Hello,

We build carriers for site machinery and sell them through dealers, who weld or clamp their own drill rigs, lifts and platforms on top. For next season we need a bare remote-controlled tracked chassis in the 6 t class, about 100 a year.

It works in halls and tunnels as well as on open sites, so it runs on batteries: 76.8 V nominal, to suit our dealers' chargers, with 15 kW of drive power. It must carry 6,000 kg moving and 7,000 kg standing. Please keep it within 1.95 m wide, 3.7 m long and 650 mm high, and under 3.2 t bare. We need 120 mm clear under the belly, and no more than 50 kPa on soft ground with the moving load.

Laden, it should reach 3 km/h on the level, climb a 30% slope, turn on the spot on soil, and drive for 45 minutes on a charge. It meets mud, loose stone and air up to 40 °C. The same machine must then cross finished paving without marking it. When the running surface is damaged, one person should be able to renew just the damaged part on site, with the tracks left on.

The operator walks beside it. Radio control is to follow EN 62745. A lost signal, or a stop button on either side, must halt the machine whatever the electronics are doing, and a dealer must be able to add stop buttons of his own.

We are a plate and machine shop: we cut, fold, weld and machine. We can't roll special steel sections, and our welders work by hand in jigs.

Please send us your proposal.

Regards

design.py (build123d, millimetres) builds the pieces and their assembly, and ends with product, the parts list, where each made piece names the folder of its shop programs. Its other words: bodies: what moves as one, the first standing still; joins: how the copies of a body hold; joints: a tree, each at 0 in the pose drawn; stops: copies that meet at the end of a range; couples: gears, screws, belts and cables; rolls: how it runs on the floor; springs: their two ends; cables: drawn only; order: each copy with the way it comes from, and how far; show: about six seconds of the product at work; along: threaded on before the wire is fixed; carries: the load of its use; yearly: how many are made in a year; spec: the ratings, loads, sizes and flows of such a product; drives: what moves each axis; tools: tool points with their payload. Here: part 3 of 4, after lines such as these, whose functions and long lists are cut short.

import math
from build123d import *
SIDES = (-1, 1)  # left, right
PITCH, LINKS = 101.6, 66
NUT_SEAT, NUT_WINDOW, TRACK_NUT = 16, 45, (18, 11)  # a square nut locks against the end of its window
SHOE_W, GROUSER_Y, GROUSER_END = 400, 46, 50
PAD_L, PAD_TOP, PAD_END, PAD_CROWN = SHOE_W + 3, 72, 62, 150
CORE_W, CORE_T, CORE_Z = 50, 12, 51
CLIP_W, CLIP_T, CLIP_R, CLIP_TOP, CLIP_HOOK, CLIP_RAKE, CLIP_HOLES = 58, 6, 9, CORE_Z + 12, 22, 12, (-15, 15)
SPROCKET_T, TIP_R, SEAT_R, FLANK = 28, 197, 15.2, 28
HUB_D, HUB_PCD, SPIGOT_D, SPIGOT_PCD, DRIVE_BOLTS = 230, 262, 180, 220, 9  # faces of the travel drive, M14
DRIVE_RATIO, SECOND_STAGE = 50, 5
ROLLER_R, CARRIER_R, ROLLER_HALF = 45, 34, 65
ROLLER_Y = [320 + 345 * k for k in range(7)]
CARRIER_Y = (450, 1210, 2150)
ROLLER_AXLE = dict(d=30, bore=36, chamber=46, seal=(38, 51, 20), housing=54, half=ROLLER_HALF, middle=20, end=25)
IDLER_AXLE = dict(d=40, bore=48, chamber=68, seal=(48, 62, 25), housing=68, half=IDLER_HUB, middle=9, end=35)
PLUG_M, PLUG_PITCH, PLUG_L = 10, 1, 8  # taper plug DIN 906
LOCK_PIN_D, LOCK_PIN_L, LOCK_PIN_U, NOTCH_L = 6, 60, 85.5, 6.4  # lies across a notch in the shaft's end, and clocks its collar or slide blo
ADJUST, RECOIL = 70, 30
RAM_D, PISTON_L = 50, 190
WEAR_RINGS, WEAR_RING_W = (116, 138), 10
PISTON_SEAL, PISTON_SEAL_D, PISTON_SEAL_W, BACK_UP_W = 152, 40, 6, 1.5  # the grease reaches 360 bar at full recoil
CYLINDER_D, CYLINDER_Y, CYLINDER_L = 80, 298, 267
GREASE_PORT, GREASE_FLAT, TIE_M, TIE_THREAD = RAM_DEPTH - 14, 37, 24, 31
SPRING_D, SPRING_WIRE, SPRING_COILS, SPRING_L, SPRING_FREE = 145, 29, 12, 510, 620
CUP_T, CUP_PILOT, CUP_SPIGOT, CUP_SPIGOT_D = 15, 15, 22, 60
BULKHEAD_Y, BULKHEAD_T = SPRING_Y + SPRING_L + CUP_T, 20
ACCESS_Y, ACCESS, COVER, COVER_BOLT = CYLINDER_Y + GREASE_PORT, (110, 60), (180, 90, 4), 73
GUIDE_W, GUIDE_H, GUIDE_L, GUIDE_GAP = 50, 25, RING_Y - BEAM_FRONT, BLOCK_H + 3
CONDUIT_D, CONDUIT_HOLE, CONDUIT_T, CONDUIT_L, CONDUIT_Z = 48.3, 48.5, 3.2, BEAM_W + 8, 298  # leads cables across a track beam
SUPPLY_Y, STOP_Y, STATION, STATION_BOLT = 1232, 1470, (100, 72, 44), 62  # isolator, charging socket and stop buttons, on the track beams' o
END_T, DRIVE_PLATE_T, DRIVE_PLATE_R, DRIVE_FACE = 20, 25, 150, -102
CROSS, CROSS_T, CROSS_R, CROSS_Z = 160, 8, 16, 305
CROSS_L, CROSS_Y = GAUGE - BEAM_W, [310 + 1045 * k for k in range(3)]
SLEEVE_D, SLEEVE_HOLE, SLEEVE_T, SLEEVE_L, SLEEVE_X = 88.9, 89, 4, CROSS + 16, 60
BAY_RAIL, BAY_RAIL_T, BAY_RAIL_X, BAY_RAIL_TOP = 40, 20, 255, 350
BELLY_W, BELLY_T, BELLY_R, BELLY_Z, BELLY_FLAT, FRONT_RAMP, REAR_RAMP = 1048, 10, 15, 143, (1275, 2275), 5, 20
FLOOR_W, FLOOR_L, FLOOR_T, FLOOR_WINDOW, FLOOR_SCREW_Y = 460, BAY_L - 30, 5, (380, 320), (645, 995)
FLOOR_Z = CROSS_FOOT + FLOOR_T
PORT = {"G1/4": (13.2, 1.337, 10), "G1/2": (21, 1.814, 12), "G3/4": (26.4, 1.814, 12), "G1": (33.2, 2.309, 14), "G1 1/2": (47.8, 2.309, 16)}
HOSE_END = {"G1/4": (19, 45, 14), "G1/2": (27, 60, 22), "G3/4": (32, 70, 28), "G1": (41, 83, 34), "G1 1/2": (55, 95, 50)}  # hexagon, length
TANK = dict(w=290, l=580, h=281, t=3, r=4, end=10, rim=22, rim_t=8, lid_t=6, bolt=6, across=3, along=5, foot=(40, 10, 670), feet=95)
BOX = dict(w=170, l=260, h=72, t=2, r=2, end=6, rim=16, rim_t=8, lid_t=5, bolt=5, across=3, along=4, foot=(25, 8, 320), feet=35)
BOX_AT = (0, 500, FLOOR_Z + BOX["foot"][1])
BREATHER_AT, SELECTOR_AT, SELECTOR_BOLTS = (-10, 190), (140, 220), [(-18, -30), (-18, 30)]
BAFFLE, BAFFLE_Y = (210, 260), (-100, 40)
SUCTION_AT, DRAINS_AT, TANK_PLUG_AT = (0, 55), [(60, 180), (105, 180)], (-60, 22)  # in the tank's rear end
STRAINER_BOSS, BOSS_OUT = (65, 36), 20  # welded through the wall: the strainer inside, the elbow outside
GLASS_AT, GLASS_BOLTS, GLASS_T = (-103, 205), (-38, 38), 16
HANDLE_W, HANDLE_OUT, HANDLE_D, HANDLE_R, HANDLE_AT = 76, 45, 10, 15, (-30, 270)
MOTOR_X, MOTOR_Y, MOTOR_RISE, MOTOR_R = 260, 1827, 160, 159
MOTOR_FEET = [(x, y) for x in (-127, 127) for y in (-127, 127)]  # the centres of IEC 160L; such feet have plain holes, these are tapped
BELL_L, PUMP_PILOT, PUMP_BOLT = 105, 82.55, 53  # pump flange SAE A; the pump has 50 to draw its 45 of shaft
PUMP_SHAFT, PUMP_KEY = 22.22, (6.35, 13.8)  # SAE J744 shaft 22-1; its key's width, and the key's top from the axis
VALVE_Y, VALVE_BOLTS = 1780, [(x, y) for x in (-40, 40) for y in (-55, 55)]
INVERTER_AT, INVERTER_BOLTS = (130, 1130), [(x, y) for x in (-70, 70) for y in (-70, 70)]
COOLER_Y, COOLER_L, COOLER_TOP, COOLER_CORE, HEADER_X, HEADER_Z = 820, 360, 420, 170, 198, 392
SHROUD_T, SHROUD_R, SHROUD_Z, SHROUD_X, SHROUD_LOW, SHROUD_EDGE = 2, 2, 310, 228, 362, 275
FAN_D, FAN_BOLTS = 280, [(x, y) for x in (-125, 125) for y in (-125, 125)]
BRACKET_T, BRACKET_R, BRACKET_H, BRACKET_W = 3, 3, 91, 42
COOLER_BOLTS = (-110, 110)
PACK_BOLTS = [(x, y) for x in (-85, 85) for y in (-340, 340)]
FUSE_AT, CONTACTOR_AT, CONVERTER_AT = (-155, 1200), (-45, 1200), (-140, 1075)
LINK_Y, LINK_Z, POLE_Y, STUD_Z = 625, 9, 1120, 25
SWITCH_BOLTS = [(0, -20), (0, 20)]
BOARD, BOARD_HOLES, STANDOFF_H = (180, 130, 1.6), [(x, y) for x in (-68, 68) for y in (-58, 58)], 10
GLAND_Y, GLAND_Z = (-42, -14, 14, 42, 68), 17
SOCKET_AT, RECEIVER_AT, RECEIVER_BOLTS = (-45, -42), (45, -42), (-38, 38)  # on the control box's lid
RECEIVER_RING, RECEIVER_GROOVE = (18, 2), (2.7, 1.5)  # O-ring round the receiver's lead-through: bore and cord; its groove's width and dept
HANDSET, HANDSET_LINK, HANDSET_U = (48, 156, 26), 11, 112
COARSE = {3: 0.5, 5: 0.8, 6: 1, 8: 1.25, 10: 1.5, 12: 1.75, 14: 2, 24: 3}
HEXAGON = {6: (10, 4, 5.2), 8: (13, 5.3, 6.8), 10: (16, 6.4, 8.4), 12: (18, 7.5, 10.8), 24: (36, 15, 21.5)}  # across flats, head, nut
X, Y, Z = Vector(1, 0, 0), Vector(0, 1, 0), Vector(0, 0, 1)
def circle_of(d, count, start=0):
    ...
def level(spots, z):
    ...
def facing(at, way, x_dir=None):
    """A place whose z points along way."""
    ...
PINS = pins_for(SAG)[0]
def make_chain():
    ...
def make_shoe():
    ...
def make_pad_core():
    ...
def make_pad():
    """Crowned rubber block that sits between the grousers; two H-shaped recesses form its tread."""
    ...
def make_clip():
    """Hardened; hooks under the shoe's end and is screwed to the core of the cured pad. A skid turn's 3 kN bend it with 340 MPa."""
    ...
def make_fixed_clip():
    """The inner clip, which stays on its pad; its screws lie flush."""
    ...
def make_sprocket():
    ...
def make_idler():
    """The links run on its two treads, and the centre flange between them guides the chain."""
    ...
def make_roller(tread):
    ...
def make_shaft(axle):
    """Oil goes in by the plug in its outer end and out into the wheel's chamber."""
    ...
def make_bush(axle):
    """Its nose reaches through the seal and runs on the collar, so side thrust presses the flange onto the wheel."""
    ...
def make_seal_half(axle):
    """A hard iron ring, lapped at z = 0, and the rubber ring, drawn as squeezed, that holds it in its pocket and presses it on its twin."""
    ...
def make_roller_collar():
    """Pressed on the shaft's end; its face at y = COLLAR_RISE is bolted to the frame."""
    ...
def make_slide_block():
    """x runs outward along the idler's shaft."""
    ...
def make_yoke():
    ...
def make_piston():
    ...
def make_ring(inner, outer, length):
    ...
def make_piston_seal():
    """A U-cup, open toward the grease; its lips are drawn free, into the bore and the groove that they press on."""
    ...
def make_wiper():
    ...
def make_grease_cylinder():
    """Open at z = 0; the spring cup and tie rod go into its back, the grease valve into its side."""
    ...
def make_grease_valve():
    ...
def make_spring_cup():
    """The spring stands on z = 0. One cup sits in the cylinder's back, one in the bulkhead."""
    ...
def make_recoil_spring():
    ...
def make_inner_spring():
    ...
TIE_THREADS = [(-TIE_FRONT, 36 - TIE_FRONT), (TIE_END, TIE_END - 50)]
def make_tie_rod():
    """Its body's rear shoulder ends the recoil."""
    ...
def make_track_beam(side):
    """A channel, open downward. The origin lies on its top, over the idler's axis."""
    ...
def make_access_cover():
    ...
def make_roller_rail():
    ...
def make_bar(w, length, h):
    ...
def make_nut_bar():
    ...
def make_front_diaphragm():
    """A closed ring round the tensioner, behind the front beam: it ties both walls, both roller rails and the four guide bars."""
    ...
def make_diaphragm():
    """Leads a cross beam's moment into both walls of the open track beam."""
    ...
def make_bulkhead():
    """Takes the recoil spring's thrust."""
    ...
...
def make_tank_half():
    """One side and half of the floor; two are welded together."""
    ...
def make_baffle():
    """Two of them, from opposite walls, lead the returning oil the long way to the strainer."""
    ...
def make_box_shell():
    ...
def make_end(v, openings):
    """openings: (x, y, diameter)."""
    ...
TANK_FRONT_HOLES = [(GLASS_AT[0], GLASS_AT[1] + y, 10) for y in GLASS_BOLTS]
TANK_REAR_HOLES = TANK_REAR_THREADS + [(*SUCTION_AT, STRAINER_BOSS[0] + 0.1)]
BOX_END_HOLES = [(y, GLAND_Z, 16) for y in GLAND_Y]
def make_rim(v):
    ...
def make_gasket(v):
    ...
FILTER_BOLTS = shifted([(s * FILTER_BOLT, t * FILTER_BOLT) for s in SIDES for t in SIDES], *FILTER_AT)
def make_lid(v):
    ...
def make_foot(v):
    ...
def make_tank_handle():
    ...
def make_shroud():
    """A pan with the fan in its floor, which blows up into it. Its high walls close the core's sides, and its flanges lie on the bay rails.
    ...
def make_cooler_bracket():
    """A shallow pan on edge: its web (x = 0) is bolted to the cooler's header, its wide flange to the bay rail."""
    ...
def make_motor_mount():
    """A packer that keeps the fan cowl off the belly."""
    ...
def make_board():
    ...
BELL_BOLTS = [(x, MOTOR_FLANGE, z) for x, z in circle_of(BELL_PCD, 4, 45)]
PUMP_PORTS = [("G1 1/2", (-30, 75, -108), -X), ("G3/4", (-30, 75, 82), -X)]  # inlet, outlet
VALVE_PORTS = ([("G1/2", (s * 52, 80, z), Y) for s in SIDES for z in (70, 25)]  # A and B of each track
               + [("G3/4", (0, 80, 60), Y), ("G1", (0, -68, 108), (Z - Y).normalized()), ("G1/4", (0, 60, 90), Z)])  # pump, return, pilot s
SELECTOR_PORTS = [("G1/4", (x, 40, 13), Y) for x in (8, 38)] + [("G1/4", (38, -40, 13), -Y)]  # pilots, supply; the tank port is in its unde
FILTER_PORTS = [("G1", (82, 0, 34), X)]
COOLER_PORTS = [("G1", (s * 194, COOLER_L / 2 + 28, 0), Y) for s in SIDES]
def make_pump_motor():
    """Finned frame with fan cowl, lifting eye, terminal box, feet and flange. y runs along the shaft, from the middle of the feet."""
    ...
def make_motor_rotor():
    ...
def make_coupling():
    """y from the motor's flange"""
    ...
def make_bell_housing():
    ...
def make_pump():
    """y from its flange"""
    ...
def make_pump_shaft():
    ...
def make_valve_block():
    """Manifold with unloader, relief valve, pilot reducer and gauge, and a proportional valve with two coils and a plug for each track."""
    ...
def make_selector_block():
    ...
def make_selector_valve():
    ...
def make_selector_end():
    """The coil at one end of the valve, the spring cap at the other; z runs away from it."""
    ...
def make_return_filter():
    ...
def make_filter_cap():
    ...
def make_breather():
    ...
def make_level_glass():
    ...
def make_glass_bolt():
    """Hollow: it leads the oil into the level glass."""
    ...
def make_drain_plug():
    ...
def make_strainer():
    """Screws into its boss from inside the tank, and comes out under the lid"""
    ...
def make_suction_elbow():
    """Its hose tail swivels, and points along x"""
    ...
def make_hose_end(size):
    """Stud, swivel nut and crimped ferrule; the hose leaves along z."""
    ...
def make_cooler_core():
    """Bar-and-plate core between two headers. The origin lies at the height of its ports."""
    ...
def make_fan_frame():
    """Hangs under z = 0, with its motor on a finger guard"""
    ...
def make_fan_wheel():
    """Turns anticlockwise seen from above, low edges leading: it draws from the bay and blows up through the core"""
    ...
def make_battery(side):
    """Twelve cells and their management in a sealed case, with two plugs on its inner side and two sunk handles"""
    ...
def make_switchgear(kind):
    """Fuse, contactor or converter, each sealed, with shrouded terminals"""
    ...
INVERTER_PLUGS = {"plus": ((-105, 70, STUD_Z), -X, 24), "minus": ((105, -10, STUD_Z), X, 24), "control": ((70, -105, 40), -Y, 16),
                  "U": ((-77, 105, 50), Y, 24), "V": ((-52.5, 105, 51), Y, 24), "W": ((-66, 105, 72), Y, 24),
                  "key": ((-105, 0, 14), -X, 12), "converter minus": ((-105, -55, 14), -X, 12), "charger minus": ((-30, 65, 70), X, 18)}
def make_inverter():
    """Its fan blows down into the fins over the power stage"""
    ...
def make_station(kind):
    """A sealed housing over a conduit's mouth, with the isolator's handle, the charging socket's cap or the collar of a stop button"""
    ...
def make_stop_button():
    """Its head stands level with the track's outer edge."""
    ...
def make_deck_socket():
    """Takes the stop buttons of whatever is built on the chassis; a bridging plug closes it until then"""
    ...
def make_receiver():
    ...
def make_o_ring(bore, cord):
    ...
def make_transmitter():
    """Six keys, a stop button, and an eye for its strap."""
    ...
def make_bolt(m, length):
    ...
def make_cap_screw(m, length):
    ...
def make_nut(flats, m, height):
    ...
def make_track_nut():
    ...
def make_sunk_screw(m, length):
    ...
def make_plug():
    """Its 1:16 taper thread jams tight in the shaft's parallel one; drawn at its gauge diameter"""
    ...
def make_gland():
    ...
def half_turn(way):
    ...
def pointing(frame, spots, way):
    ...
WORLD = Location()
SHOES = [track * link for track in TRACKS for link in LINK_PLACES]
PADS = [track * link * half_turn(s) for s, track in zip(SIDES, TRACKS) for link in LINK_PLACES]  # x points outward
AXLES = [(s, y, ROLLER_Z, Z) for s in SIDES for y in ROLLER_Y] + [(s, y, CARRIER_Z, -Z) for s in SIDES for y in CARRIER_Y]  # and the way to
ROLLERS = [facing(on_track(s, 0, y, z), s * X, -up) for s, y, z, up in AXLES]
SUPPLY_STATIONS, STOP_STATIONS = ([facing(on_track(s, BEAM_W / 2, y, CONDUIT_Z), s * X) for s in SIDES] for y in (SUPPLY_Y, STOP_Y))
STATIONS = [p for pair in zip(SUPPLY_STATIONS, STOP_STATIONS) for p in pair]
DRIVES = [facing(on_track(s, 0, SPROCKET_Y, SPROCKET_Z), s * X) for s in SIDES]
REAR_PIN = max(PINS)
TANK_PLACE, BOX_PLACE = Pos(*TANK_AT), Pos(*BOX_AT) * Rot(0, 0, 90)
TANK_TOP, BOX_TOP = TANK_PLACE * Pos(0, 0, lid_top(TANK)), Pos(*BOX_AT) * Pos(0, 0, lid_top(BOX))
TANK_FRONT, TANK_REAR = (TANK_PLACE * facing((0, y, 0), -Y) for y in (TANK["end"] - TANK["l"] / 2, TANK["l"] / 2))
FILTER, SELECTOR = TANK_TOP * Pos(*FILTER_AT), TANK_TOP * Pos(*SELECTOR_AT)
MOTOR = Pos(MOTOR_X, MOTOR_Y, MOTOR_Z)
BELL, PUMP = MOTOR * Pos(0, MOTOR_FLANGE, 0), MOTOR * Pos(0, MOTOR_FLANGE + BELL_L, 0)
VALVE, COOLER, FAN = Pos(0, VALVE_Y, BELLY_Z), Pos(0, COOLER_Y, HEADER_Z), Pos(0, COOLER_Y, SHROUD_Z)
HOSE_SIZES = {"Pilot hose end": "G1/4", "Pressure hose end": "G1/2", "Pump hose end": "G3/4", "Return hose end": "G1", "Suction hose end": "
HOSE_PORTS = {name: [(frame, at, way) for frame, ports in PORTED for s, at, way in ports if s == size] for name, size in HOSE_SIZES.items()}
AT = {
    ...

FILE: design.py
    "Clip bolt": [p * facing((PAD_L / 2 + CLIP_T, y, CORE_Z), X) for p in PADS for y in CLIP_HOLES],

    "Tank half": [TANK_PLACE * half_turn(s) for s in SIDES],
    "Tank front": [TANK_FRONT],
    "Tank rear": [TANK_REAR],
    "Baffle": [TANK_PLACE * Pos(0, y, 0) * half_turn(s) * facing((0, 0, 0), -Y) for s, y in zip(SIDES, BAFFLE_Y)],
    "Tank handle": [TANK_PLACE * Pos(HANDLE_AT[0], -TANK["l"] / 2, HANDLE_AT[1]) * half_turn(-1)],
    "Level glass": [TANK_FRONT * Pos(*GLASS_AT, TANK["end"])],
    "Glass bolt": [TANK_FRONT * Pos(x, y, TANK["end"] + GLASS_T) for x, y, _ in TANK_FRONT_HOLES],
    "Strainer boss": [TANK_REAR * Pos(*SUCTION_AT, -BOSS_OUT)],
    "Strainer": [TANK_REAR * Pos(*SUCTION_AT, STRAINER_BOSS[1] - BOSS_OUT)],
    "Suction elbow": [TANK_REAR * facing((*SUCTION_AT, -BOSS_OUT), -Z)],
    "Drain plug": [TANK_REAR * facing((*TANK_PLUG_AT, 0), -Z)],
    "Return filter": [FILTER],
    "Filter cap": [FILTER],
    "Filter screw": pointing(TANK_TOP, level(FILTER_BOLTS, 8), Z),
    "Breather": [TANK_TOP * Pos(*BREATHER_AT)],
    "Selector block": [SELECTOR],
    "Selector valve": [SELECTOR],
    **{name: [SELECTOR * facing((s * 23, 0, 45), s * X)] for name, s in zip(("Selector cap", "Selector coil"), SIDES)},
    "Selector screw": pointing(SELECTOR, level(SELECTOR_BOLTS, 26), Z),
    "Motor mount": [Pos(MOTOR_X + x, MOTOR_Y, BELLY_Z) for x, _ in MOTOR_FEET[::2]],
    "Pump motor": [MOTOR],
    "Motor rotor": [MOTOR],
    **{name: pointing(WORLD, spots, -way) for name, (_, spots, way) in BELLY_SCREWS.items()},
    "Coupling": [BELL],
    "Bell housing": [BELL],
    "Bell screw": pointing(MOTOR * Pos(0, 14, 0), BELL_BOLTS, Y),
    "Pump": [PUMP],
    "Pump shaft": [PUMP],
    "Pump bolt": pointing(PUMP, [(s * PUMP_BOLT, 12, 0) for s in SIDES], Y),
    "Valve block": [VALVE],
    "Inverter": [Pos(*INVERTER_AT, FLOOR_Z)],
    **{name: [frame * facing(at, way) for frame, at, way in ports] for name, ports in HOSE_PORTS.items()},

    "Shroud": [FAN],
    "Cooler core": [COOLER],
    "Cooler bracket": [Pos(s * HEADER_X, COOLER_Y, BAY_RAIL_TOP + SHROUD_T) * half_turn(s) for s in SIDES],
    "Header bolt": [COOLER * facing((s * (HEADER_X + BRACKET_T), y, 0), s * X) for s in SIDES for y in COOLER_BOLTS],
    "Bracket bolt": [Pos(s * BAY_RAIL_X, COOLER_Y + y, BAY_RAIL_TOP + SHROUD_T + BRACKET_T) for s in SIDES for y in COOLER_BOLTS],
    "Fan frame": [FAN],
    "Fan wheel": [FAN],
    "Fan bolt": pointing(FAN, level(FAN_BOLTS, SHROUD_T), Z),
    "Left battery": PACKS[:1],
    "Right battery": PACKS[1:],
    "Isolator": SUPPLY_STATIONS[:1],
    "Charging socket": SUPPLY_STATIONS[1:],
    "Stop housing": STOP_STATIONS,
    "Stop button": STOP_STATIONS,
    "Station bolt": [p * Pos(t * STATION_BOLT, 0, COVER[2]) for p in STATIONS for t in SIDES],
    "Main fuse": [Pos(*FUSE_AT, FLOOR_Z)],
    "Contactor": [Pos(*CONTACTOR_AT, FLOOR_Z)],
    "Converter": [Pos(*CONVERTER_AT, FLOOR_Z)],
    "Floor bolt": pointing(WORLD, level(FLOOR_BOLTS[8], FLOOR_Z - FLOOR_T), -Z),
    "Switchgear bolt": pointing(WORLD, level(FLOOR_BOLTS[6], FLOOR_Z - FLOOR_T), -Z),
    "Box shell": [BOX_PLACE],
    "Box end": [BOX_PLACE * facing((0, y, 0), -Y) for y in (BOX["l"] / 2, BOX["end"] - BOX["l"] / 2)],
    "Gland": [Pos(*BOX_AT) * facing((s * BOX["l"] / 2, y, GLAND_Z), s * X) for s in SIDES for y in GLAND_Y],
    "Standoff": pointing(Pos(*BOX_AT), level(BOARD_HOLES, 0), Z),
    "Control board": [Pos(*BOX_AT) * Pos(0, 0, STANDOFF_H)],
    "Board screw": pointing(Pos(*BOX_AT), level(BOARD_HOLES, STANDOFF_H + BOARD[2]), Z),
    "Deck socket": [BOX_TOP * Pos(*SOCKET_AT)],
    "Socket nut": [BOX_TOP * Pos(*SOCKET_AT, -BOX["lid_t"] - 6)],
    "Receiver": [BOX_TOP * Pos(*RECEIVER_AT)],
    "Receiver seal": [BOX_TOP * Pos(*RECEIVER_AT, RECEIVER_GROOVE[1] / 2)],
    "Receiver screw": [BOX_TOP * Pos(RECEIVER_AT[0] + x, RECEIVER_AT[1], 4) for x in RECEIVER_BOLTS],
    "Transmitter": [PADS[HANDSET_LINK] * Pos(HANDSET_U, 0, PAD_TOP) * half_turn(-1)],
}
for vessel, v, place in (("Tank", TANK, TANK_PLACE), ("Box", BOX, BOX_PLACE)):
    AT[f"{vessel} foot"] = [place * Pos(s * v["feet"], 0, -v["foot"][1] / 2) for s in SIDES]
    AT[f"{vessel} rim"] = [place * Pos(0, 0, v["h"])]
    AT[f"{vessel} gasket"] = [place * Pos(0, 0, v["h"] + v["rim_t"])]
    AT[f"{vessel} lid"] = [place * Pos(0, 0, lid_top(v) - v["lid_t"])]
    AT[f"{vessel} screw"] = pointing(place, level(lid_bolts(v), lid_top(v)), Z)


def copies(name, piece):
    return [place * piece for place in AT[name]]


if __name__ == "__main__":
    assembly = Compound(children=[
        *copies("Left track beam", make_track_beam(-1)),  # Left track beam
        *copies("Right track beam", make_track_beam(1)),  # Right track beam
        *copies("Roller rail", make_roller_rail()),  # Roller rail
        *copies("Guide bar", make_bar(GUIDE_W, GUIDE_L, GUIDE_H)),  # Guide bar
        *copies("Bulkhead", make_bulkhead()),  # Bulkhead
        *copies("Diaphragm", make_diaphragm()),  # Diaphragm
        *copies("Front diaphragm", make_front_diaphragm()),  # Front diaphragm
        *copies("Conduit", make_conduit()),  # Conduit
        *copies("Conduit grommet", make_grommet(CONDUIT_D, CONDUIT_T)),  # Conduit grommet
        *copies("Nut bar", make_nut_bar()),  # Nut bar
        *copies("End plate", make_end_plate()),  # End plate
        *copies("Drive plate", make_drive_plate()),  # Drive plate
        *copies("Drive rib", make_drive_rib()),  # Drive rib
        *copies("Drive shield", make_drive_shield()),  # Drive shield
        *copies("Front beam", make_cross_beam(False)),  # Front beam
        *copies("Bay beam", make_cross_beam(True)),  # Bay beam
        *copies("Sleeve", make_sleeve()),  # Sleeve
        *copies("Sleeve grommet", make_grommet(SLEEVE_D, SLEEVE_T)),  # Sleeve grommet
        *copies("Beam cap", make_beam_cap()),  # Beam cap
        *copies("Bay rail", make_bay_rail()),  # Bay rail
        *copies("Floor", make_floor()),  # Floor
        *copies("Floor screw", make_bolt(6, 16)),  # Floor screw
        *copies("Inner keel", make_inner_keel()),  # Inner keel
        *copies("Outer keel", make_outer_keel()),  # Outer keel
        *copies("Belly plate", make_belly_plate()),  # Belly plate
        *copies("Tail bar", make_tail_bar()),  # Tail bar
        *copies("Tail screw", make_sunk_screw(8, 50)),  # Tail screw
        *copies("Chain guard", make_chain_guard()),  # Chain guard
        *copies("Guard bolt", make_bolt(12, 25)),  # Guard bolt
        *copies("Access cover", make_access_cover()),  # Access cover
        *copies("Cover bolt", make_bolt(8, 12)),  # Cover bolt
        *copies("Bottom roller", make_roller(ROLLER_R)),  # Bottom roller
        *copies("Carrier roller", make_roller(CARRIER_R)),  # Carrier roller
        *copies("Roller shaft", make_shaft(ROLLER_AXLE)),  # Roller shaft
        *copies("Roller bush", make_bush(ROLLER_AXLE)),  # Roller bush
        *copies("Roller seal", make_seal_half(ROLLER_AXLE)),  # Roller seal
        *copies("Collar seal", make_seal_half(ROLLER_AXLE)),  # Collar seal
        *copies("Roller collar", make_roller_collar()),  # Roller collar
        *copies("Carrier collar", make_roller_collar()),  # Carrier collar
        *copies("Lock pin", make_ring(LOCK_PIN_D - 2.4, LOCK_PIN_D, LOCK_PIN_L)),  # Lock pin
        *copies("Roller bolt", make_bolt(12, 35)),  # Roller bolt
        *copies("Carrier bolt", make_bolt(12, 45)),  # Carrier bolt
        *copies("Oil plug", make_plug()),  # Oil plug
        *copies("Idler", make_idler()),  # Idler
        *copies("Idler shaft", make_shaft(IDLER_AXLE)),  # Idler shaft
        *copies("Idler bush", make_bush(IDLER_AXLE)),  # Idler bush
        *copies("Idler seal", make_seal_half(IDLER_AXLE)),  # Idler seal
        *copies("Block seal", make_seal_half(IDLER_AXLE)),  # Block seal
        *copies("Slide block", make_slide_block()),  # Slide block
        *copies("Yoke", make_yoke()),  # Yoke
        *copies("Yoke screw", make_cap_screw(12, 40)),  # Yoke screw
        *copies("Piston", make_piston()),  # Piston
        *copies("Wear ring", make_ring(RAM_D - 3, RAM_D, WEAR_RING_W)),  # Wear ring
        *copies("Back-up ring", make_ring(PISTON_SEAL_D, RAM_D, BACK_UP_W)),  # Back-up ring
        *copies("Piston seal", make_piston_seal()),  # Piston seal
        *copies("Wiper", make_wiper()),  # Wiper
        *copies("Grease cylinder", make_grease_cylinder()),  # Grease cylinder
        *copies("Grease valve", make_grease_valve()),  # Grease valve
        *copies("Spring cup", make_spring_cup()),  # Spring cup
        *copies("Recoil spring", make_recoil_spring()),  # Recoil spring
        *copies("Inner spring", make_inner_spring()),  # Inner spring
        *copies("Tie rod", make_tie_rod()),  # Tie rod
        *copies("Tie nut", make_nut(HEXAGON[TIE_M][0], TIE_M, HEXAGON[TIE_M][2])),  # Tie nut
        *copies("Lock nut", make_nut(HEXAGON[TIE_M][0], TIE_M, 12)),  # Lock nut
        *copies("Drive case", make_drive_case()),  # Drive case
        *copies("Drive head", make_drive_head()),  # Drive head
        *copies("Drive rotor", make_drive_rotor()),  # Drive rotor
        *copies("Swash plate", make_swash_plate()),  # Swash plate
        *copies("Drive brake", make_drive_brake()),  # Drive brake
        *copies("First stage", make_first_stage()),  # First stage
        *copies("Second stage", make_second_stage()),  # Second stage
        *copies("Drive hub", make_drive_hub()),  # Drive hub
        *copies("Drive cover", make_drive_cover()),  # Drive cover
        *copies("Hub bearing", make_bearing(130, 190, 22)),  # Hub bearing
        *copies("Rotor bearing", make_bearing(25, 52, 15)),  # Rotor bearing
        *copies("Face seal", make_ring(144, 199.8, 16)),  # Face seal
        *copies("Head screw", make_cap_screw(12, 60)),  # Head screw
        *copies("Hub screw", make_cap_screw(8, 20)),  # Hub screw
        *copies("Drive screw", make_cap_screw(14, 45)),  # Drive screw
        *copies("Sprocket", make_sprocket()),  # Sprocket
        *copies("Sprocket screw", make_cap_screw(14, 50)),  # Sprocket screw
        *copies("Chain", make_chain()),  # Chain
        *copies("Shoe", make_shoe()),  # Shoe
        *copies("Shoe bolt", make_bolt(10, 35)),  # Shoe bolt
        *copies("Shoe nut", make_track_nut()),  # Shoe nut
        *copies("Pad", make_pad()),  # Pad
        *copies("Pad core", make_pad_core()),  # Pad core
        *copies("Fixed clip", make_fixed_clip()),  # Fixed clip
        *copies("Clip screw", make_sunk_screw(8, 20)),  # Clip screw
        *copies("Bolted clip", make_clip()),  # Bolted clip
        *copies("Clip bolt", make_bolt(8, 20)),  # Clip bolt
        *copies("Tank half", make_tank_half()),  # Tank half
        *copies("Tank front", make_end(TANK, TANK_FRONT_HOLES)),  # Tank front
        *copies("Tank rear", make_end(TANK, TANK_REAR_HOLES)),  # Tank rear
        *copies("Baffle", make_baffle()),  # Baffle
        *copies("Tank foot", make_foot(TANK)),  # Tank foot
        *copies("Tank rim", make_rim(TANK)),  # Tank rim
        *copies("Tank handle", make_tank_handle()),  # Tank handle
        *copies("Tank gasket", make_gasket(TANK)),  # Tank gasket
        *copies("Tank lid", make_lid(TANK)),  # Tank lid
        *copies("Tank screw", make_bolt(6, 16)),  # Tank screw
        *copies("Level glass", make_level_glass()),  # Level glass
        *copies("Glass bolt", make_glass_bolt()),  # Glass bolt
        *copies("Strainer boss", make_ring(PORT["G1 1/2"][0], *STRAINER_BOSS)),  # Strainer boss
        *copies("Strainer", make_strainer()),  # Strainer
        *copies("Suction elbow", make_suction_elbow()),  # Suction elbow
        *copies("Drain plug", make_drain_plug()),  # Drain plug
        *copies("Return filter", make_return_filter()),  # Return filter
        *copies("Filter cap", make_filter_cap()),  # Filter cap
        *copies("Filter screw", make_cap_screw(6, 16)),  # Filter screw
        *copies("Breather", make_breather()),  # Breather
        *copies("Selector block", make_selector_block()),  # Selector block
        *copies("Selector valve", make_selector_valve()),  # Selector valve
        *copies("Selector cap", make_selector_end()),  # Selector cap
        *copies("Selector coil", make_selector_end()),  # Selector coil
        *copies("Selector screw", make_cap_screw(6, 35)),  # Selector screw
        *copies("Motor mount", make_motor_mount()),  # Motor mount
        *copies("Pump motor", make_pump_motor()),  # Pump motor
        *copies("Motor rotor", make_motor_rotor()),  # Motor rotor
        *copies("Motor bolt", make_sunk_screw(12, 35)),  # Motor bolt
        *copies("Coupling", make_coupling()),  # Coupling
        *copies("Bell housing", make_bell_housing()),  # Bell housing
        *copies("Bell screw", make_cap_screw(12, 30)),  # Bell screw
        *copies("Pump", make_pump()),  # Pump
        *copies("Pump shaft", make_pump_shaft()),  # Pump shaft
        *copies("Pump bolt", make_bolt(10, 30)),  # Pump bolt
        *copies("Valve block", make_valve_block()),  # Valve block
        *copies("Valve bolt", make_sunk_screw(8, 20)),  # Valve bolt
        *copies("Inverter", make_inverter()),  # Inverter
        *copies("Tray bolt", make_sunk_screw(8, 20)),  # Tray bolt
        *copies("Pilot hose end", make_hose_end("G1/4")),  # Pilot hose end
        *copies("Pressure hose end", make_hose_end("G1/2")),  # Pressure hose end
        *copies("Pump hose end", make_hose_end("G3/4")),  # Pump hose end
        *copies("Return hose end", make_hose_end("G1")),  # Return hose end
        *copies("Suction hose end", make_hose_end("G1 1/2")),  # Suction hose end
        *copies("Shroud", make_shroud()),  # Shroud
        *copies("Cooler core", make_cooler_core()),  # Cooler core
        *copies("Cooler bracket", make_cooler_bracket()),  # Cooler bracket
        *copies("Header bolt", make_bolt(8, 16)),  # Header bolt
        *copies("Bracket bolt", make_bolt(8, 16)),  # Bracket bolt
        *copies("Fan frame", make_fan_frame()),  # Fan frame
        *copies("Fan wheel", make_fan_wheel()),  # Fan wheel
        *copies("Fan bolt", make_bolt(6, 12)),  # Fan bolt
        *copies("Left battery", make_battery(-1)),  # Left battery
        *copies("Right battery", make_battery(1)),  # Right battery
        *copies("Battery bolt", make_sunk_screw(8, 25)),  # Battery bolt
        *copies("Isolator", make_station("isolator")),  # Isolator
        *copies("Charging socket", make_station("socket")),  # Charging socket
        *copies("Main fuse", make_switchgear("fuse")),  # Main fuse
        *copies("Contactor", make_switchgear("contactor")),  # Contactor
        *copies("Converter", make_switchgear("converter")),  # Converter
        *copies("Floor bolt", make_bolt(8, 16)),  # Floor bolt
        *copies("Switchgear bolt", make_bolt(6, 16)),  # Switchgear bolt
        *copies("Box shell", make_box_shell()),  # Box shell
        *copies("Box end", make_end(BOX, BOX_END_HOLES)),  # Box end
        *copies("Box foot", make_foot(BOX)),  # Box foot
        *copies("Box rim", make_rim(BOX)),  # Box rim
        *copies("Box gasket", make_gasket(BOX)),  # Box gasket
        *copies("Box lid", make_lid(BOX)),  # Box lid
        *copies("Box screw", make_cap_screw(5, 16)),  # Box screw
        *copies("Gland", make_gland()),  # Gland
        *copies("Standoff", make_ring(3, 4.2, STANDOFF_H)),  # Standoff
        *copies("Control board", make_board()),  # Control board
        *copies("Board screw", make_cap_screw(3, 6)),  # Board screw
        *copies("Stop housing", make_station("stop")),  # Stop housing
        *copies("Stop button", make_stop_button()),  # Stop button
        *copies("Station bolt", make_bolt(8, 12)),  # Station bolt
        *copies("Deck socket", make_deck_socket()),  # Deck socket
        *copies("Socket nut", make_nut(27, 22, 6)),  # Socket nut
        *copies("Receiver", make_receiver()),  # Receiver
        *copies("Receiver seal", make_o_ring(*RECEIVER_RING)),  # Receiver seal
        *copies("Receiver screw", make_cap_screw(5, 10)),  # Receiver screw
        *copies("Transmitter", make_transmitter()),  # Transmitter
    ])


# ================================================================ the product
def every(*names):
    return [f"{name}-{k + 1}" for name in names for k in range(len(AT[name]))]


def share(k, of, *names):
    """The k-th of so many equal shares of each name's copies: those of one track, one roller or one shoe."""
    return [copy for name in names for copy in every(name)[k * len(AT[name]) // of:(k + 1) * len(AT[name]) // of]]


def spot(copy, point=(0, 0, 0)):
    name, _, number = copy.rpartition("-")
    return (AT[name][int(number) - 1] * Pos(*point)).position


def axis_of(copy):
    return spot(copy, Z) - spot(copy)


def thread(male, d, at, way, length, pitch=None):
    return {"male": male, "d": d, "pitch": pitch or COARSE[d], "from": list(at), "to": list(Vector(at) + way * length)}


def taps(d, spots, way, length, pitch=None):
    return [thread(False, d, at, way, length, pitch) for at in spots]


def port_taps(ports):
    return [thread(False, PORT[size][0], at, -way, PORT[size][2] + 3, PORT[size][1]) for size, at, way in ports]


def stud(size):
    return [thread(True, PORT[size][0], (0, 0, 0), -Z, PORT[size][2], PORT[size][1])]


def made(material, finish, *names):
    return {name: {"folder": name.lower().replace(" ", "_"), "material": material, "finish": finish} for name in names}


def standard(size, *names, finish="zinc steel"):
    return {name: {"bought": size, "finish": finish} for name in names}


def bought(what, finish, kg, material="steel", **more):
    return {"bought": what, "finish": finish, "material": material, "grams": round(1000 * kg), **more}


S355, S235, BLACK, ORANGE = "structural steel S355", "mild steel S235", "#141518 paint", "#e07818 paint"
DRIVE = "two-speed hydraulic travel drive: axial piston motor 40/22 cm3 220 bar, spring brake, planetary gearbox 50:1"
MOTOR_UNIT, PUMP_UNIT = "induction motor 15 kW 50 V 1460 rpm for inverter duty to 2850 rpm, frame 160, with temperature probe", "gear pump 40 cm3 220 bar, flange SAE A, keyed shaft 22-1"
FAN_UNIT = "axial pusher fan 280 mm, blowing from guard to flange, with brushless motor 24 V 120 W and brass inserts"
FILTER_UNIT, SELECTOR_UNIT = "tank-top return filter 160 L/min with bypass and gauge", "3/2 solenoid valve 24 V 20 W on a tank-top subplate, whose sealed tank port reaches under the oil"
STOP_UNIT = "emergency stop button 60 mm in a housing IP67, 24 V 10 A, normally closed"
DRIVE_PARTS = ("Drive case", "Drive head", "Drive rotor", "Swash plate", "Drive brake", "First stage", "Second stage", "Drive hub", "Drive cover", "Hub bearing", "Rotor bearing", "Face seal")

pieces = {
    **made(S355, BLACK, "Left track beam", "Right track beam", "Roller rail", "Guide bar", "Bulkhead", "Diaphragm", "Nut bar", "End plate", "Drive plate", "Drive rib",
           "Front diaphragm", "Front beam", "Bay beam", "Belly plate", "Inner keel", "Outer keel", "Tail bar", "Slide block", "Yoke"),
    **made(S235, BLACK, "Drive shield", "Sleeve", "Beam cap", "Bay rail", "Floor", "Conduit", "Chain guard", "Access cover", "Motor mount", "Baffle",
           "Tank half", "Tank front", "Tank rear", "Tank foot", "Tank rim", "Tank handle", "Tank lid", "Box shell", "Box end", "Box foot", "Box rim", "Box lid"),
    **made("steel C45", ORANGE, "Bottom roller"),
    **made("steel C45", BLACK, "Carrier roller"),
    **made(S355, ORANGE, "Roller collar"),
    "Carrier collar": {"folder": "roller_collar", "material": S355, "finish": BLACK},
    **made("steel C45", "blackened steel", "Roller shaft", "Idler shaft", "Grease cylinder", "Spring cup", "Tie rod"),
    **made("steel C45", "chrome", "Piston"),
    **made("phosphor bronze", "bronze", "Roller bush", "Idler bush"),
    **made("alloy steel 42CrMo4", ORANGE, "Idler", "Sprocket"),
    **made("spring steel", BLACK, "Recoil spring", "Inner spring"),
    **made("alloy steel 42CrMo4", "#34363e paint", "Shoe"),
    **made("rubber NR", "black rubber", "Pad"),
    **made(S235, "#b8a05a zinc", "Pad core"),

    **made("steel C45", "#b8a05a zinc", "Fixed clip", "Bolted clip"),
    **made("rubber NBR", "black rubber", "Tank gasket", "Box gasket"),
    **made("steel DC01", "#ff8c00 paint", "Shroud"),
    **made("aluminium 5052-H32", "aluminium", "Cooler bracket"),
    **made("FR4", "green", "Control board"),

    "Chain": bought(f"track chain {PITCH} pitch, {LINKS} links, with master pin", ORANGE, 134),
    "Drive case": bought(DRIVE, BLACK, 19, threads=taps(14, level(circle_of(SPIGOT_PCD, DRIVE_BOLTS), DRIVE_FACE), Z, 22) + taps(12, level(HEAD_SCREWS, -150), Z, 24)),
    "Drive head": bought(DRIVE, BLACK, 5.5, threads=port_taps(DRIVE_PORTS)),
    "Drive hub": bought(DRIVE, BLACK, 23, threads=taps(14, level(circle_of(HUB_PCD, DRIVE_BOLTS), -SPROCKET_T / 2), -Z, 22) + taps(8, level(COVER_SCREWS, 118), -Z, 18)),
    "Drive cover": bought(DRIVE, BLACK, 5),
    **{name: bought(DRIVE, "steel", kg) for name, kg in (("Drive rotor", 3.5), ("Swash plate", 1.8), ("Drive brake", 0.7), ("First stage", 3.6), ("Second stage", 3.4),
                                                         ("Hub bearing", 2), ("Rotor bearing", 0.13), ("Face seal", 1.2))},
    **{name: bought("{} half of a floating metal face seal {}x{}x{}".format(half, *axle["seal"]), "steel", kg, "cast iron")
       for axle, kg, names in ((ROLLER_AXLE, 0.05, ("Roller seal", "Collar seal")), (IDLER_AXLE, 0.09, ("Idler seal", "Block seal"))) for name, half in zip(names, ("turning", "standing"))},
    "Lock pin": bought(f"spring pin ISO 8752 {LOCK_PIN_D}x{LOCK_PIN_L}", "blackened steel", 0.008, "spring steel"),
    "Oil plug": bought(f"taper plug DIN 906 M{PLUG_M}x{PLUG_PITCH}, coated with thread sealant", "zinc steel", 0.004, threads=[thread(True, PLUG_M, (0, 0, 0), -Z, PLUG_L, PLUG_PITCH)]),
    "Shoe nut": bought("square track nut M10, class 10", "blackened steel", 0.021, threads=taps(10, [(0, 0, 0)], Z, TRACK_NUT[1])),
    "Sleeve grommet": bought("edge grommet for tube 88.9", "black rubber", 0.018, "rubber NBR"),
    "Conduit grommet": bought("edge grommet for tube 48.3", "black rubber", 0.009, "rubber NBR"),
    "Wear ring": bought("split wear ring 50x47x10", "#27605a plastic", 0.005, "PTFE", flexible=True),
    "Piston seal": bought("polyurethane U-cup 50x40x6, 500 bar with its back-up ring", "#1f5fa8 plastic", 0.004, "TPU"),
    "Back-up ring": bought("split back-up ring 50x40x1.5", "#27605a plastic", 0.002, "PTFE", flexible=True),
    "Wiper": bought("cased wiper 50x58x5", "black rubber", 0.008, "rubber NBR"),
    "Grease valve": bought("track grease valve M16x1.5 with nipple", "zinc steel", 0.09, threads=[thread(True, 16, (0, 0, 0), -Z, 10, 1.5)]),

    "Pump motor": bought(MOTOR_UNIT, "#24272e paint", 78, "cast iron", threads=taps(12, level(MOTOR_FEET, -MOTOR_RISE), Z, 22) + taps(12, BELL_BOLTS, -Y, 18)),
    "Motor rotor": bought(MOTOR_UNIT, "steel", 32),
    "Coupling": bought(f"keyed jaw coupling 38 / {PUMP_SHAFT}", "steel", 2),
    "Bell housing": bought("bell housing 300 to SAE A", BLACK, 3.4, "aluminium", threads=taps(10, [(s * PUMP_BOLT, BELL_L, 0) for s in SIDES], -Y, 18)),
    "Pump": bought(PUMP_UNIT, "aluminium", 7, "cast iron", threads=port_taps(PUMP_PORTS)),
    "Pump shaft": bought(PUMP_UNIT, "steel", 0.75),
    "Valve block": bought("valve block: two flow-sharing proportional 4/3 valves 24 V 60 L/min, unloader, relief 220 bar, pilot reducer, gauge", "#3a3d42 paint", 18,
                          threads=port_taps(VALVE_PORTS) + taps(8, level(VALVE_BOLTS, 0), Z, 16)),
    "Selector block": bought(SELECTOR_UNIT, BLACK, 1.2, threads=port_taps(SELECTOR_PORTS)),
    "Selector valve": bought(SELECTOR_UNIT, "#17479e paint", 0.5),
    **{name: bought(SELECTOR_UNIT, "zinc steel", 0.13) for name in ("Selector cap", "Selector coil")},
    "Return filter": bought(FILTER_UNIT, "aluminium", 1.6, "aluminium", threads=port_taps(FILTER_PORTS)),
    "Filter cap": bought(FILTER_UNIT, "#d81e3c paint", 0.1, "aluminium"),
    "Breather": bought("filler breather G3/4", "black plastic", 0.06, "PA6", threads=stud("G3/4")),
    "Level glass": bought("oil level glass, 76 mm centres", "#3a3a58 plastic", 0.08, "PA6"),
    "Glass bolt": bought("hollow bolt M10 with seals, for the oil level glass", "zinc steel", 0.022, threads=[thread(True, 10, (0, 0, -GLASS_T + 2), -Z, TANK["end"] + 2)]),
    "Strainer boss": bought("weld-on boss G1 1/2", BLACK, 0.24, threads=taps(PORT["G1 1/2"][0], [(0, 0, 0)], Z, STRAINER_BOSS[1], PORT["G1 1/2"][1])),
    "Strainer": bought("suction strainer G1 1/2, 130 L/min", "zinc steel", 0.4, threads=stud("G1 1/2")),
    "Suction elbow": bought("swivel elbow G1 1/2 with sealing ring and hose tail", "zinc steel", 1.2, threads=stud("G1 1/2")),
    "Drain plug": bought("magnetic drain plug G1/2 with sealing ring", "zinc steel", 0.07, threads=stud("G1/2")),
    **{name: bought(f"hose end {size} with sealing ring, swivel nut and ferrule", "zinc steel", kg, threads=stud(size)) for (name, size), kg in zip(HOSE_SIZES.items(), (0.07, 0.2, 0.33, 0.6, 1.1))},
    "Cooler core": bought("bar-and-plate oil cooler core 120 L/min", "#d4d7dc paint", 7, "aluminium",
                          threads=port_taps(COOLER_PORTS) + [thread(False, 8, (s * HEADER_X, y, 0), -s * X, 16) for s in SIDES for y in COOLER_BOLTS]),
    "Fan frame": bought(FAN_UNIT, "black plastic", 1.5, "PA6-GF30", threads=taps(6, level(FAN_BOLTS, 0), -Z, 10)),
    "Fan wheel": bought(FAN_UNIT, "black plastic", 0.4, "PA6-GF30"),

    **{name: bought("LiFePO4 battery 38.4 V 160 Ah, 320 A and 480 A for 30 s, IP67, with fuse, protection and thermistor", BLACK, 46, threads=taps(8, level(PACK_BOLTS, 0), Z, 18))
       for name in ("Left battery", "Right battery")},
    **{name: bought(what, finish, kg, "PA6-GF30 V0", threads=taps(6, level(SWITCH_BOLTS, 0), Z, 14)) for name, what, finish, kg in (
        ("Main fuse", "fuse 100 V 400 A in its holder, with two 10 A taps", "black plastic", 0.25),
        ("Contactor", "contactor 100 V 400 A, coil 24 V 6 W", "black plastic", 0.6), ("Converter", "DC converter 60-90 V to 24 V 12 A", "#3a3d42 paint", 0.5))},
    "Inverter": bought("inverter 80 V 450 A, 250 A continuous on its finned heat sink with sealed fan, IP67 with touch-proof plugs: precharge from its key input, enable input, ready contact, battery current limit", BLACK, 5.3, "aluminium",
                       threads=taps(8, level(INVERTER_BOLTS, 0), Z, 14)),
    "Isolator": bought("battery isolator switch 100 V 400 A in a housing IP67", "#8c1c18 plastic", 0.6, "PA6-GF30 V0"),
    "Charging socket": bought("touch-proof charging socket 100 V 160 A with fuse and cap, IP67", "black plastic", 0.5, "PA6-GF30 V0"),
    "Stop housing": bought(STOP_UNIT, "#e8c400 paint", 0.35, "aluminium"),
    "Stop button": bought(STOP_UNIT, "#c81e1e plastic", 0.06, "PA6"),
    "Deck socket": bought("panel socket M22, 24 V 10 A, IP67, with bridging plug", "black plastic", 0.04, "PA6", threads=[thread(True, 22, (0, 0, 0), -Z, 32, 1.5)]),
    "Socket nut": bought("panel nut M22x1.5", "black plastic", 0.002, "PA6", threads=taps(22, [(0, 0, 0)], Z, 6, 1.5)),
    "Receiver": bought("industrial radio receiver 24 V to EN 62745, IP67: serial output, two-channel stop relay and travel relay 8 A, aerial", "black plastic", 0.25, "ABS"),
    **standard("ORING {}x{}".format(*RECEIVER_RING), "Receiver seal", finish="black rubber"),
    "Transmitter": bought("hand transmitter with six two-step keys and stop button, IP65", "#f2dc1e plastic", 0.2, "PA6-GF30"),

    # Screws in tapped holes get threadlocker, those that pass into the tank or the control box a sealing grade. Those of tracks, pads, rollers and drives are class 10.9.
    **standard("ISO4017 M10x35", "Shoe bolt", finish="blackened steel"), **standard("ISO10642 M8x20", "Clip screw", finish="#b8a05a zinc"),
    **standard("ISO4017 M8x20", "Clip bolt", finish="#b8a05a zinc"), **standard("ISO4017 M12x35", "Roller bolt"), **standard("ISO4017 M12x25", "Guard bolt"),
    **standard("ISO4017 M12x45", "Carrier bolt"), **standard("ISO4017 M10x30", "Pump bolt"), **standard("ISO4017 M8x12", "Cover bolt", "Station bolt"),
    **standard("ISO10642 M12x35", "Motor bolt"), **standard("ISO10642 M8x20", "Valve bolt", "Tray bolt"), **standard("ISO10642 M8x25", "Battery bolt"), **standard("ISO10642 M8x50", "Tail screw"),
    **standard("ISO4017 M8x16", "Header bolt", "Bracket bolt", "Floor bolt"),
    **standard("ISO4017 M6x16", "Tank screw", "Switchgear bolt", "Floor screw"), **standard("ISO4017 M6x12", "Fan bolt"),
    **standard("ISO4762 M12x60", "Head screw"), **standard("ISO4762 M8x20", "Hub screw"),  # these two come fitted in the travel drive
    **standard("ISO4762 M14x45", "Drive screw"), **standard("ISO4762 M14x50", "Sprocket screw"), **standard("ISO4762 M12x40", "Yoke screw"), **standard("ISO4762 M12x30", "Bell screw"),
    **standard("ISO4762 M6x16", "Filter screw"), **standard("ISO4762 M6x35", "Selector screw"), **standard("ISO4762 M5x16", "Box screw"), **standard("ISO4762 M5x10", "Receiver screw"),
    **standard("ISO4762 M3x6", "Board screw"), **standard("ISO4032 M24", "Tie nut"), **standard("ISO4035 M24", "Lock nut"),
    **standard("STANDOFF M3x10", "Standoff"), **standard("GLAND M16", "Gland", finish="black plastic"),
}
pieces["Tie rod"]["threads"] = [thread(True, TIE_M, (0, 0, a), Z, b - a) for a, b in TIE_THREADS]
pieces["Grease cylinder"]["threads"] = [thread(False, TIE_M, (0, 0, CYLINDER_L - CUP_SPIGOT - 0.5), -Z, TIE_THREAD)]

TRACK_NAMES = ("left", "right")
ROLLER_NAMES = [f"{TRACK_NAMES[s > 0]} {'roller' if up.Z > 0 else 'carrier'} {(ROLLER_Y if up.Z > 0 else CARRIER_Y).index(y) + 1}" for s, y, _, up in AXLES]
SHELLS, SHAFT_ENDS = every("Bottom roller", "Carrier roller"), every("Roller collar", "Carrier collar")


def hinge(name, on, copy, axis=X):
    return {"name": name, "type": "hinge", "on": on, "moves": name, "at": list(spot(copy)), "axis": list(axis)}


def lock_pins(wheel):
    return every("Lock pin")[2 * wheel:2 * wheel + 2]


def joined(how, hub, *others):
    return [[other, hub, how] for other in others]


bodies = {"frame": ["Front beam-1"], "pump shaft": every("Motor rotor", "Coupling", "Pump shaft"), "fan": every("Fan wheel")}
joints = [hinge("pump shaft", "frame", "Motor rotor-1", Y), hinge("fan", "frame", "Fan wheel-1", Z)]
joins, couples, stops, springs = [], [], [], []
for k, side in enumerate(TRACK_NAMES):
    n, beam, (front_cup, rear_cup) = k + 1, f"{side.capitalize()} track beam-1", share(k, 2, "Spring cup")
    bodies |= {f"{side} drive": share(k, 2, "Sprocket", "Drive hub", "Drive cover", "Hub screw", "Sprocket screw"), f"{side} rotor": [f"Drive rotor-{n}"], f"{side} first stage": [f"First stage-{n}"],
               f"{side} recoil": share(k, 2, "Grease cylinder", "Wiper", "Grease valve", "Tie rod", "Tie nut", "Lock nut") + [front_cup],
               f"{side} tension": share(k, 2, "Yoke", "Slide block", "Block seal", "Idler shaft", "Yoke screw", "Piston", "Wear ring", "Back-up ring", "Piston seal")
               + [f"Oil plug-{len(ROLLERS) + n}", *lock_pins(len(ROLLERS) + k)],
               f"{side} idler": share(k, 2, "Idler", "Idler bush", "Idler seal")}
    joints += [hinge(f"{side} drive", "frame", f"Sprocket-{n}"), hinge(f"{side} rotor", "frame", f"Sprocket-{n}"), hinge(f"{side} first stage", "frame", f"Sprocket-{n}"),
               {"name": f"{side} recoil", "type": "slide", "on": "frame", "moves": f"{side} recoil", "at": list(spot(rear_cup)), "axis": list(Y), "range": [0, RECOIL]},
               # Grease locked behind the valve holds the piston, which also comes out 30 further as the chain wears
               {"name": f"{side} tension", "type": "slide", "on": f"{side} recoil", "moves": f"{side} tension", "at": list(spot(f"Grease cylinder-{n}", (0, 0, 50))), "axis": list(Y),
                "range": [0, ADJUST], "holds_by": "load"},
               hinge(f"{side} idler", f"{side} tension", f"Idler-{n}")]
    stops += [{"joint": f"{side} recoil", "at": 0, "between": [f"Tie nut-{n}", rear_cup]}, {"joint": f"{side} recoil", "at": RECOIL, "between": [f"Tie rod-{n}", rear_cup]},
              {"joint": f"{side} tension", "at": ADJUST, "between": [f"Piston-{n}", f"Grease cylinder-{n}"]}]
    springs += [{"copy": f"{name}-{n}", "from": [f"{side} recoil", list(spot(front_cup, Z * seat))], "to": ["frame", list(spot(rear_cup, Z * seat))]}
                for name, seat in (("Recoil spring", 0), ("Inner spring", CUP_PILOT))]
    couples += [{"follows": f"{side} rotor", "drive": f"{side} drive", "ratio": -DRIVE_RATIO, "between": [f"Drive rotor-{n}", f"Drive cover-{n}"], "unit": True},
                {"follows": f"{side} first stage", "drive": f"{side} drive", "ratio": -SECOND_STAGE, "between": [f"First stage-{n}", f"Drive hub-{n}"], "unit": True},
                {"follows": f"{side} idler", "drive": f"{side} drive", "between": [f"Idler-{n}", f"Sprocket-{n}"], "belt": f"Chain-{n}"}]
    # MAG fillet welds
    joins += joined("weld", beam, *share(k, 2, "Roller rail", "Guide bar", "Bulkhead", "Diaphragm", "Front diaphragm", "Conduit", "Nut bar", "End plate", "Beam cap"), *every("Front beam", "Bay beam"))
    joins += joined("weld", f"Front diaphragm-{n}", *share(k, 2, "Roller rail", "Guide bar"))
    joins += joined("weld", f"End plate-{n}", *share(k, 2, "Drive plate", "Drive rib")) + joined("weld", f"Drive plate-{n}", *share(k, 2, "Drive rib", "Drive shield"))
    joins += [[cap, cross, "weld"] for cap, cross in zip(share(k, 2, "Beam cap"), every("Front beam", "Bay beam"))] + joined("weld", f"Bay beam-{n}", *share(k, 2, "Sleeve"), *every("Inner keel", "Outer keel"))
    joins += joined("press", f"Drive case-{n}", *share(k, 2, "Swash plate", "Drive brake", "Second stage", "Face seal"))
    joins += joined("press", f"Idler-{n}", *share(k, 2, "Idler bush", "Idler seal")) + joined("press", f"Idler shaft-{n}", *share(k, 2, "Slide block")) + joined("press", f"Yoke-{n}", f"Piston-{n}")
    joins += joined("press", f"Grease cylinder-{n}", f"Wiper-{n}")
for k, (name, shell, (s, *_)) in enumerate(zip(ROLLER_NAMES, SHELLS, AXLES)):
    inside = share(k, len(ROLLERS), "Roller bush", "Roller seal")
    bodies[name] = [shell, *inside]
    joints += [hinge(name, "frame", shell)]
    couples += [{"follows": name, "drive": f"{TRACK_NAMES[s > 0]} drive", "between": [shell, f"Sprocket-{1 + (s > 0)}"], "belt": f"Chain-{1 + (s > 0)}"}]
    joins += joined("press", shell, *inside) + joined("press", f"Roller shaft-{k + 1}", *SHAFT_ENDS[2 * k:2 * k + 2])
for end, seal, pin in zip(SHAFT_ENDS + every("Slide block"), every("Collar seal", "Block seal"), every("Lock pin")):
    joins += joined("press", end, seal, pin)
joins += [[pad, core, "overmould"] for pad, core in zip(every("Pad"), every("Pad core"))] + joined("rests", every("Pad")[HANDSET_LINK], "Transmitter-1")
for cross in ("Front beam-1", "Bay beam-1"):
    joins += joined("weld", cross, *every("Bay rail"))
joins += joined("weld", "Belly plate-1", *every("Inner keel", "Outer keel", "Front beam", "Drive shield"))
for tube in ("Sleeve", "Conduit"):
    for k, copy in enumerate(every(tube)):
        joins += joined("glue", copy, *share(k, len(AT[tube]), f"{tube} grommet"))
for half, foot, baffle in zip(every("Tank half"), every("Tank foot"), every("Baffle")):
    joins += joined("weld", half, foot, baffle, *every("Tank front", "Tank rear", "Tank rim"))
joins += joined("weld", *every("Tank half")) + joined("weld", "Tank front-1", "Tank handle-1", "Tank rim-1") + joined("weld", "Tank rear-1", "Tank rim-1", "Strainer boss-1")
joins += joined("weld", "Box shell-1", *every("Box end", "Box foot", "Box rim")) + joined("weld", "Box rim-1", *every("Box end")) + joined("press", "Box shell-1", *every("Standoff"))
joins += joined("press", "Coupling-1", "Motor rotor-1", "Pump shaft-1")


# ---------------------------------------------------------------- order of assembly
def put(names, way=Z, travel=100):
    return {"put": list(names), "from": list(way), "travel": travel}


def by_axis(names, travel, sign=1):
    """Steps that bring screws, bushes and fittings in along their own axes, one step for each direction."""
    ways = {}
    for copy in names:
        ways.setdefault(tuple(round(sign * c, 5) + 0.0 for c in axis_of(copy)), []).append(copy)
    return [put(group, way, travel) for way, group in ways.items()]


def built(name, steps, way, travel):
    return [{"group": name, "steps": steps}, put([f"@{name}"], way, travel)]


def first(*names):
    return {"put": list(names)}


def plugs(numbers):
    """A wheel is filled with oil through its shaft once its seals are closed, and plugged last."""
    return by_axis([f"Oil plug-{k + 1}" for k in numbers], 40)


def sealed_ends(ends, seals):
    """Each collar or slide block takes its half of the face seal, and is then pressed on up to the shaft's shoulder."""
    return [step for end, seal in zip(ends, seals) for step in built(f"sealed {end.lower()}", [first(end), put([seal], -axis_of(seal), 15)], axis_of(seal), 50)]


def hose_ends(*units):
    return [put([end], axis_of(end), 16) for name, ports in HOSE_PORTS.items() for end, (frame, *_) in zip(every(name), ports) if any(frame is unit for unit in units)]


order = []
for k, (side, s) in enumerate(zip(TRACK_NAMES, SIDES)):
    guides = share(k, 2, "Guide bar")
    order += built(f"{side} track frame", [
        first(f"{side.capitalize()} track beam-1"), put(guides[::2], -Z, 150), put(share(k, 2, "Nut bar", "Bulkhead", "Diaphragm", "Front diaphragm"), -Z, 170), put(guides[1::2], -Z, 50),
        put(share(k, 2, "Conduit"), -s * X, CONDUIT_L), put(share(k, 2, "Roller rail"), -Z, 30), put(share(k, 2, "End plate"), Y, 30), put(share(k, 2, "Drive plate"), Y, 30), put(share(k, 2, "Drive rib"), s * X),
        put(share(k, 2, "Drive shield"), -s * X)], Z, 400)
order += [put(every("Front beam", "Bay beam"), Z, 200), put(every("Sleeve"), Y, 200), put(every("Beam cap")), put(every("Bay rail")), put(every("Inner keel", "Outer keel"), -Z),
          put(every("Belly plate"), -Z, 220), *by_axis(every("Sleeve grommet", "Conduit grommet"), 25)]
for k, (name, shell, (*_, up)) in enumerate(zip(ROLLER_NAMES, SHELLS, AXLES)):
    order += built(name, [first(shell), *by_axis([f"Roller shaft-{k + 1}"], 170), *by_axis(share(k, len(ROLLERS), "Roller bush"), 90),
                          *by_axis(share(k, len(ROLLERS), "Roller seal"), 90, -1), *sealed_ends(SHAFT_ENDS[2 * k:2 * k + 2], share(k, len(ROLLERS), "Collar seal")),
                          *by_axis(lock_pins(k), 70), *plugs([k])], -up, 100)
order += [*by_axis(every("Roller bolt", "Carrier bolt"), 50), put(every("Chain guard"), -Z), *by_axis(every("Guard bolt"), 30)]
for k, (side, s) in enumerate(zip(TRACK_NAMES, SIDES)):
    mine = lambda *names: share(k, 2, *names)
    front_cup, rear_cup = mine("Spring cup")
    order += built(f"{side} travel drive", [first(*mine(*DRIVE_PARTS)), *by_axis(mine("Head screw", "Hub screw"), 70), *hose_ends(DRIVES[k])], s * X, 260)
    order += [*[put([screw], -s * X, 200) for screw in mine("Drive screw")], put(mine("Sprocket"), s * X, 170), *by_axis(mine("Sprocket screw"), 55)]
    order += [{"group": f"{side} idler", "steps": [
        first(*mine("Idler")), *by_axis(mine("Idler shaft"), 160), *by_axis(mine("Idler bush"), 90), *by_axis(mine("Idler seal"), 60, -1),
        *sealed_ends(mine("Slide block"), mine("Block seal")), *by_axis(lock_pins(len(ROLLERS) + k), 80), *plugs([len(ROLLERS) + k]),
        put(mine("Yoke"), Y, 120), *by_axis(mine("Yoke screw"), 45), put(mine("Piston"), Y, 30),
        {"put": mine("Wear ring", "Piston seal"), "in_place": "opened"}, {"put": mine("Back-up ring"), "in_place": "opened"}]}]  # the split rings are opened, the U-cup is stretched over
    # A press squeezes the springs until the tie nut can be started.
    order += built(f"{side} tensioner", [
        first(*mine("Grease cylinder")), put(mine("Wiper"), -Y, 15), put([front_cup], Y, 30), put(mine("Tie rod"), Y, 90), *[put(mine(spring), Y, SPRING_FREE + 30) for spring in ("Inner spring", "Recoil spring")],
        put([rear_cup], Y, 100), put(mine("Tie nut"), Y, 40), put(mine("Lock nut"), Y, 20), put([f"@{side} idler"], -Y, 120)], -Y, BULKHEAD_Y + 250)
order += [*by_axis(every("Grease valve"), 110), *by_axis(every("Access cover"), 20), *by_axis(every("Cover bolt"), 15), put(every("Tail bar"), -Z), *by_axis(every("Tail screw"), 60)]

order += built("tank", [
    first("Tank half-1"), put(["Tank half-2"], X), put(every("Baffle"), Z, 300), put(every("Tank front", "Tank rear"), Z, 300), put(every("Tank foot"), -Z), put(every("Tank handle"), -Y), put(every("Tank rim")),
    put(every("Strainer boss"), Y, 40), put(every("Level glass"), -Y), *by_axis(every("Glass bolt", "Drain plug"), 30), put(every("Suction elbow"), Y, 30),
    {"put": every("Strainer"), "path": [list(-Y * 25), list(Z * 300)]}, put(every("Tank gasket")), put(every("Tank lid")), *by_axis(every("Tank screw"), 20),
    put(every("Return filter", "Filter cap"), Z, 200), *by_axis(every("Filter screw", "Breather"), 20), put(every("Selector block", "Selector valve", "Selector cap", "Selector coil"), Z, 150),
    *by_axis(every("Selector screw"), 40), *hose_ends(TANK_REAR, FILTER, SELECTOR)], Z, 400)
order += built("valves", [first("Valve block-1"), *hose_ends(VALVE)], Z, 400) + [put(every("Motor mount"), Z, 400)]
order += built("pump set", [
    first(*every("Pump motor", "Motor rotor")), put(every("Coupling"), Y, 60), put(every("Bell housing"), Y, 120), *by_axis(every("Bell screw"), 35),
    put(every("Pump", "Pump shaft"), Y, 60), *by_axis(every("Pump bolt"), 30), *hose_ends(PUMP)], Z, 400)
order += by_axis(every("Motor bolt", "Tray bolt", "Valve bolt"), 40)
order += [{"group": "box lid", "steps": [first("Box lid-1"), put(every("Receiver seal")), put(every("Deck socket", "Receiver")), put(every("Socket nut"), -Z, 40), *by_axis(every("Receiver screw"), 15)]}]
order += [{"group": "control box", "steps": [
    first("Box shell-1"), put(every("Box end")), put(every("Box foot"), -Z), put(every("Box rim")), put(every("Standoff"), -Z, 20), *by_axis(every("Gland"), 12), put(every("Control board")),
    *by_axis(every("Board screw"), 10), put(every("Box gasket")), put(["@box lid"]), *by_axis(every("Box screw"), 15)]}]
order += built("electrics", [first("Floor-1"), put(["@control box"]), put(every("Main fuse", "Contactor", "Converter", "Inverter")), *by_axis(every("Floor bolt", "Switchgear bolt"), 20)], Z, 200)
order += [*by_axis(every("Floor screw"), 20), put(every("Left battery", "Right battery"), Z, 300), *by_axis(every("Battery bolt"), 30),
          *by_axis(every("Isolator", "Charging socket", "Stop housing", "Stop button"), 30), *by_axis(every("Station bolt"), 15)]
order += built("fan shroud", [first("Shroud-1"), put(every("Fan frame", "Fan wheel"), -Z), *by_axis(every("Fan bolt"), 15)], Z, 200)
order += built("cooler", [first("Cooler core-1"), *[put([bracket], s * X) for bracket, s in zip(every("Cooler bracket"), SIDES)], *by_axis(every("Header bolt"), 20)], Z, 200)
order += by_axis(every("Bracket bolt"), 20) + hose_ends(COOLER)

# With the frame on stands, each chain is closed with its master pin. Each shoe is bolted tight before the next, whose heel lies over its lip; pads hook on from inside.
last = PINS.index(REAR_PIN)
for k, chain in enumerate(every("Chain")):
    order += [{"put": [chain], "in_place": "wound"}]
    for j in range(LINKS):
        shoe, nuts, bolts = (share(k * LINKS + (last + j) % LINKS, len(SHOES), name) for name in ("Shoe", "Shoe nut", "Shoe bolt"))
        under_lip = spot(shoe[0], (0, PITCH, -12)) - spot(shoe[0])
        order += by_axis(shoe, 40)
        for s, pair in zip(SIDES, (slice(2), slice(2, 4))):
            path = [s * X * 45, under_lip] if j < LINKS - 1 else [s * X * SHOE_W / 2]
            order += [{"put": nuts[pair], "path": [list(move) for move in path]}, *by_axis(bolts[pair], 35)]
for k, (side, s) in enumerate(zip(TRACK_NAMES, SIDES)):
    for j, step in enumerate(by_axis(share(k, 2, "Pad"), 0)):
        like = lambda name: [pad.replace("Pad", name) for pad in step["put"]]
        screws = [screw for pad in step["put"] for screw in share(every("Pad").index(pad), len(PADS), "Clip screw")]
        order += [{"group": f"{side} pads {j + 1}", "steps": [first(*like("Pad core")), {"put": step["put"], "in_place": "poured"}, put(like("Fixed clip"), -s * X, 30), put(screws, -s * X, 25)]},
                  {"put": [f"@{side} pads {j + 1}"], "path": [list(-s * X * (CLIP_HOOK + 2)), list(Vector(step["from"]) * 50)]}]
    order += [put(share(k, 2, "Bolted clip"), s * X, 30), put(share(k, 2, "Clip bolt"), s * X, 25)]
order += [put(every("Transmitter"))]


# ---------------------------------------------------------------- hoses and cables
def run(d, *corners, finish="black rubber"):
    """A hose or cable that follows straight lines, with the widest bend that fits at each corner."""
    p = [Vector(c) for c in corners]
    room = [(b - a).length / (1 if k in (0, len(p) - 2) else 2) for k, (a, b) in enumerate(zip(p, p[1:]))]
    ways = [(b - a).normalized() for a, b in zip(p, p[1:])]
    through = [(p[0], ways[0])]
    for corner, a, b, t in zip(p[1:], ways, ways[1:], map(min, room, room[1:])):
        through += [(corner - a * t, a), (corner + (b - a) * t / (2 + (a + b).length), (a + b).normalized()), (corner + b * t, b)]
    through += [(p[-1], ways[-1])]
    kept = [now for now, after in zip(through, through[1:]) if (now[0] - after[0]).length > 1] + through[-1:]
    return {"d": d, "finish": finish, "through": [["frame", list(at), list(way)] for at, way in kept]}


def lead(frame, port, length):
    """The tip of the hose end in a port, and a point so far beyond it."""
    size, at, way = port
    return [(frame * Pos(Vector(at) + way * (HOSE_END[size][1] + more))).position for more in (0, length)]


def through_beam(k, x, z, before=90):
    return [(x, CROSS_Y[k] - CROSS / 2 - before, z), (x, CROSS_Y[k] + CROSS / 2 + 40, z)]


def to_drive(side, port):
    return lead(DRIVES[side > 0], DRIVE_PORTS[port], 300)[::-1]


def from_board(side, gland, x):
    y, z = BOX_AT[1] + GLAND_Y[gland], BOX_AT[2] + GLAND_Z
    return [(side * reach, y, z) for reach in (BOARD[0] / 2, BOX["l"] / 2, x)]


def lane(side, gland, x, end):
    """From the board rearward under the cooler, rising over the switchgear."""
    return from_board(side, gland, x) + [(side * x, 700, BOX_AT[2] + GLAND_Z), (side * x, 950, 300), (side * x, end, 300)]


def to_inverter(plug, length=0):
    at, way, _ = INVERTER_PLUGS[plug]
    return spot("Inverter-1", Vector(at) + way * length)


def on_board(x, y, z):
    return spot("Control board-1", (x, y, BOARD[2] + z))


def terminal(unit, x, y, z=STUD_Z):
    return spot(f"{unit}-1", (x, y, z))
